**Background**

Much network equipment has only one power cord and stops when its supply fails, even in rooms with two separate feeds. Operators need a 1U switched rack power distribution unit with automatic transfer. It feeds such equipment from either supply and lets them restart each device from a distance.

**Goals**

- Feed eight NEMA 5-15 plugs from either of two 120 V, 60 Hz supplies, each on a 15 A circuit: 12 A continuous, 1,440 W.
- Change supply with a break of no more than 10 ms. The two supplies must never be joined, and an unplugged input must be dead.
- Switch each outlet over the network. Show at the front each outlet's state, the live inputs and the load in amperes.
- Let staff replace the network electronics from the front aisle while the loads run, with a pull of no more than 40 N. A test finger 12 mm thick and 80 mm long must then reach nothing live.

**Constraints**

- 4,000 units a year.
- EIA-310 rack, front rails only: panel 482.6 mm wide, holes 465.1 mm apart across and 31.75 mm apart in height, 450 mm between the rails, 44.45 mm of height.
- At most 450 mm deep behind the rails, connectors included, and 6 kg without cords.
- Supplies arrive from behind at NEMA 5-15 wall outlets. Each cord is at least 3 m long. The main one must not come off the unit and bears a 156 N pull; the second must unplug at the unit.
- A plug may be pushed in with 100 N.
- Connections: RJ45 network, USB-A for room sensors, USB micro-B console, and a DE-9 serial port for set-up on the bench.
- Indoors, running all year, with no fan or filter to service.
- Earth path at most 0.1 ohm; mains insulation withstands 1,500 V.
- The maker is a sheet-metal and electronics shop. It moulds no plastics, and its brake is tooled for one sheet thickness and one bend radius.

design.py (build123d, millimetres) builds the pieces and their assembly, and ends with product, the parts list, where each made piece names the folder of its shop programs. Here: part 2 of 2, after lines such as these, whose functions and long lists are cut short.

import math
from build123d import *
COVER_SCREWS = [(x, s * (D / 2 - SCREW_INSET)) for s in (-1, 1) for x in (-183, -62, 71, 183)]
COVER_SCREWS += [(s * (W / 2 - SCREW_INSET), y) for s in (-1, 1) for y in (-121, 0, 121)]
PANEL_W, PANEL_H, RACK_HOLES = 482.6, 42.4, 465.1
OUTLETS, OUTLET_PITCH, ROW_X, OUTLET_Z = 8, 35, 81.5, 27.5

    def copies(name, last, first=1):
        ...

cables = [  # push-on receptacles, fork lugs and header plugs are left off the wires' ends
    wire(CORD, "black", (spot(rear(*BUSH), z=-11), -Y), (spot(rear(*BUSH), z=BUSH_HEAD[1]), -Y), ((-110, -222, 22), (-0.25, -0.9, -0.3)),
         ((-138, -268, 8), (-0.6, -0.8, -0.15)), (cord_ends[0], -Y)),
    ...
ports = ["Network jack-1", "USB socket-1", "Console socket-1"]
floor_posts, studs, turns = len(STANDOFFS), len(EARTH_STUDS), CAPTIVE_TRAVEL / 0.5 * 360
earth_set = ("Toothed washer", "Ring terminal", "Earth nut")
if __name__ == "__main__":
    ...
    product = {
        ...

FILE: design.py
        "stops": [{"joint": "card", "at": 0, "between": ["Card plate-1", "Pan-1"]}, {"joint": "unplug", "at": 0, "between": ["Cord connector-1", "Inlet-1"]},
                  *[{"joint": f"screw {k}", "at": at, "between": [f"Plate screw-{k}", f"Screw retainer-{k}"]} for k in (1, 2) for at in (0, turns)]],
        "cables": cables,
        "order": [
            {"put": ["Pan-1"]},
            {"put": copies("Standoff", floor_posts) + copies("Earth stud", studs) + copies("Clip stud", 2), "from": [0, 0, -1], "travel": 15},
            {"put": copies("Standoff", floor_posts + 2, floor_posts + 1), "from": [0, 1, 0], "travel": 15},
            *[{"put": copies("Ear nut", 4 * k, 4 * k - 3), "path": [[-4 * s, 0, 0], [0, -4, 0], [0, 0, 50]]} for s, k in ((-1, 1), (1, 2))],
            {"put": ["Card cage-1"], "path": [[0, -12, 0], [0, 0, 50]]},
            {"put": copies("Cage screw", 4), "from": [0, 0, -1], "travel": 10},
            {"put": ["Insulator-1", "Relay insulator-1"], "from": [0, 0, 1], "travel": 50},
            {"group": "display", "steps": [{"put": ["Display board-1"]}, {"put": ["Display body-1", "Display LED segments-1", *copies("Input LED", 2)], "from": [0, 1, 0], "travel": 15}]},
            {"put": ["@display"], "path": [[0, -20, 0], [12, 0, 0], [0, 0, 50]]},
            {"put": copies("Board screw", floor_posts + 2, floor_posts + 1), "path": [[0, -15, 0], [0, 0, 30]]},
            {"put": copies("Outlet", OUTLETS) + copies("Outlet lugs", OUTLETS), "from": [0, 1, 0], "travel": 40},
            *[{"group": f"bus {k}", "steps": [{"put": [f"Bus-{k}"]}, {"put": [f"Splice-{k}"], "from": [0, -1, 0], "travel": 12}]} for k in (1, 2)],
            {"put": ["@bus 1"], "path": [[0, -12, 0], [-12, 0, 0], [0, 0, 30]]},
            {"put": ["@bus 2"], "path": [[0, -6, 0], [0, 0, 30]]},
            {"group": "relays", "steps": [{"put": ["Relay board-1"]}, {"put": copies("Outlet LED", OUTLETS), "from": [0, 0, 1], "travel": 15}]},
            {"put": ["@relays"], "path": [[0, -3, 0], [0, 0, 2], [0, -37, 0], [0, 0, 50]]},
            {"group": "transfer", "steps": [{"put": ["Transfer board-1"]}, {"put": ["Card socket-1", "Current sensor-1"], "from": [0, 0, 1], "travel": 30}]},
            {"put": ["@transfer"], "from": [0, 0, 1], "travel": 50},
            {"put": copies("Board screw", floor_posts), "from": [0, 0, 1], "travel": 45},
            {"put": ["Inlet-1", "Inlet pins-1", "Strain relief-1"], "from": [0, -1, 0], "travel": 35},
            {"put": ["Mains plug-1", "Plug blades-1"], "from": [0, 0, 1], "travel": 30},
            {"put": ["Serial socket-1", "Serial insert-1"], "path": [[0, 22, 0], [5, 0, 0], [0, 0, 40]]},
            {"put": copies("Jack post", 2), "from": [0, -1, 0], "travel": 12},
            *[{"put": copies(name, studs), "from": [0, 0, 1], "travel": 50} for name in earth_set],
            *[{"put": copies(name, 2), "from": [0, 0, 1], "travel": 50} for name in ("Cable clip", "Clip nut")],
            {"group": "lid", "steps": [{"put": ["Cover-1"]}, *[{"put": [copy], "from": [0, 0, -1], "travel": 15} for copy in ("Cover stud-1", *[f"{name}-{studs + 1}" for name in earth_set])]]},
            {"put": ["@lid"], "from": [0, 0, 1], "travel": 20},
            {"put": copies("Cover screw", len(COVER_SCREWS)), "from": [0, 0, 1], "travel": 10},
            {"group": "plate", "steps": [{"put": ["Card plate-1"]}, {"put": copies("Card standoff", 2), "from": [0, 0, -1], "travel": 10},
                                         {"put": copies("Screw retainer", 2) + copies("Plate screw", 2), "from": [0, 1, 0], "travel": 10}]},
            {"group": "network card", "steps": [{"put": ["Card board-1"]}, {"put": ports, "from": [0, 0, 1], "travel": 20},
                                                {"put": ["@plate"], "from": [0, 1, 0], "travel": 40}, {"put": copies("Card screw", 2), "from": [0, 0, 1], "travel": 25}]},
            {"put": ["@network card"], "from": [0, 1, 0], "travel": 150},
            {"put": ["Window-1"], "from": [0, 1, 0], "travel": 10},
            *[{"put": put, "from": [s, 0, 0], "travel": 25} for s, k in ((-1, 1), (1, 2)) for put in ([f"Ear-{k}"], copies("Ear screw", 4 * k, 4 * k - 3))],
            {"put": ["Label-1", "Cord connector-1"], "from": [0, -1, 0], "travel": 30},
            {"put": ["Mains plug-2", "Plug blades-2"], "from": [0, 0, 1], "travel": 30},
        ],
        "show": [
            {"light": True, "seconds": 1},
            {"move": {"unplug": 30}, "seconds": 0.8},
            {"move": {"unplug": 0}, "seconds": 0.8},
            {"move": {"screw 1": turns, "screw 2": turns}, "seconds": 0.7},
            {"move": {"card": 110}, "seconds": 1.2},
            {"move": {"card": 0}, "seconds": 1.2},
            {"move": {"screw 1": 0, "screw 2": 0}, "seconds": 0.7},
        ],
        "stands": False, "mounted": copies("Ear", 2),  # bolted into a rack in use
        "spec": {
            "volts": 120, "watts": 1440,  # passed on to the outlets; each input has a 20 A fuse on the transfer board, ahead of relays of 23 A or more
            "grams": 5000, "size": [PANEL_W, None, 43.4],
            "loads": [{"on": "Strain relief-1", "newtons": 156, "way": [0, -1, 0]}, {"on": "Outlet-4", "newtons": 100, "way": [0, -1, 0]}],  # a pull on the cord, a plug pushed in
            "mates": [["Ear-1", "rack 19 1U"], ["Inlet-1", "C20"], ["Cord connector-1", "C19"], ["Network jack-1", "RJ45 jack"]],
            "swap": {"pull": [0, 1, 0], "grip": "Card plate-1", "tools": True, "undo": copies("Plate screw", 2)},  # the network card, not the whole unit
            "amps": {"Bus-1": 15, "Bus-2": 15},
            "live": {"Bus-1": 120, **{lug: 120 for lug in copies("Outlet lugs", OUTLETS)}},  # the inlet's pins are dead once its connector is pulled
        },
    }
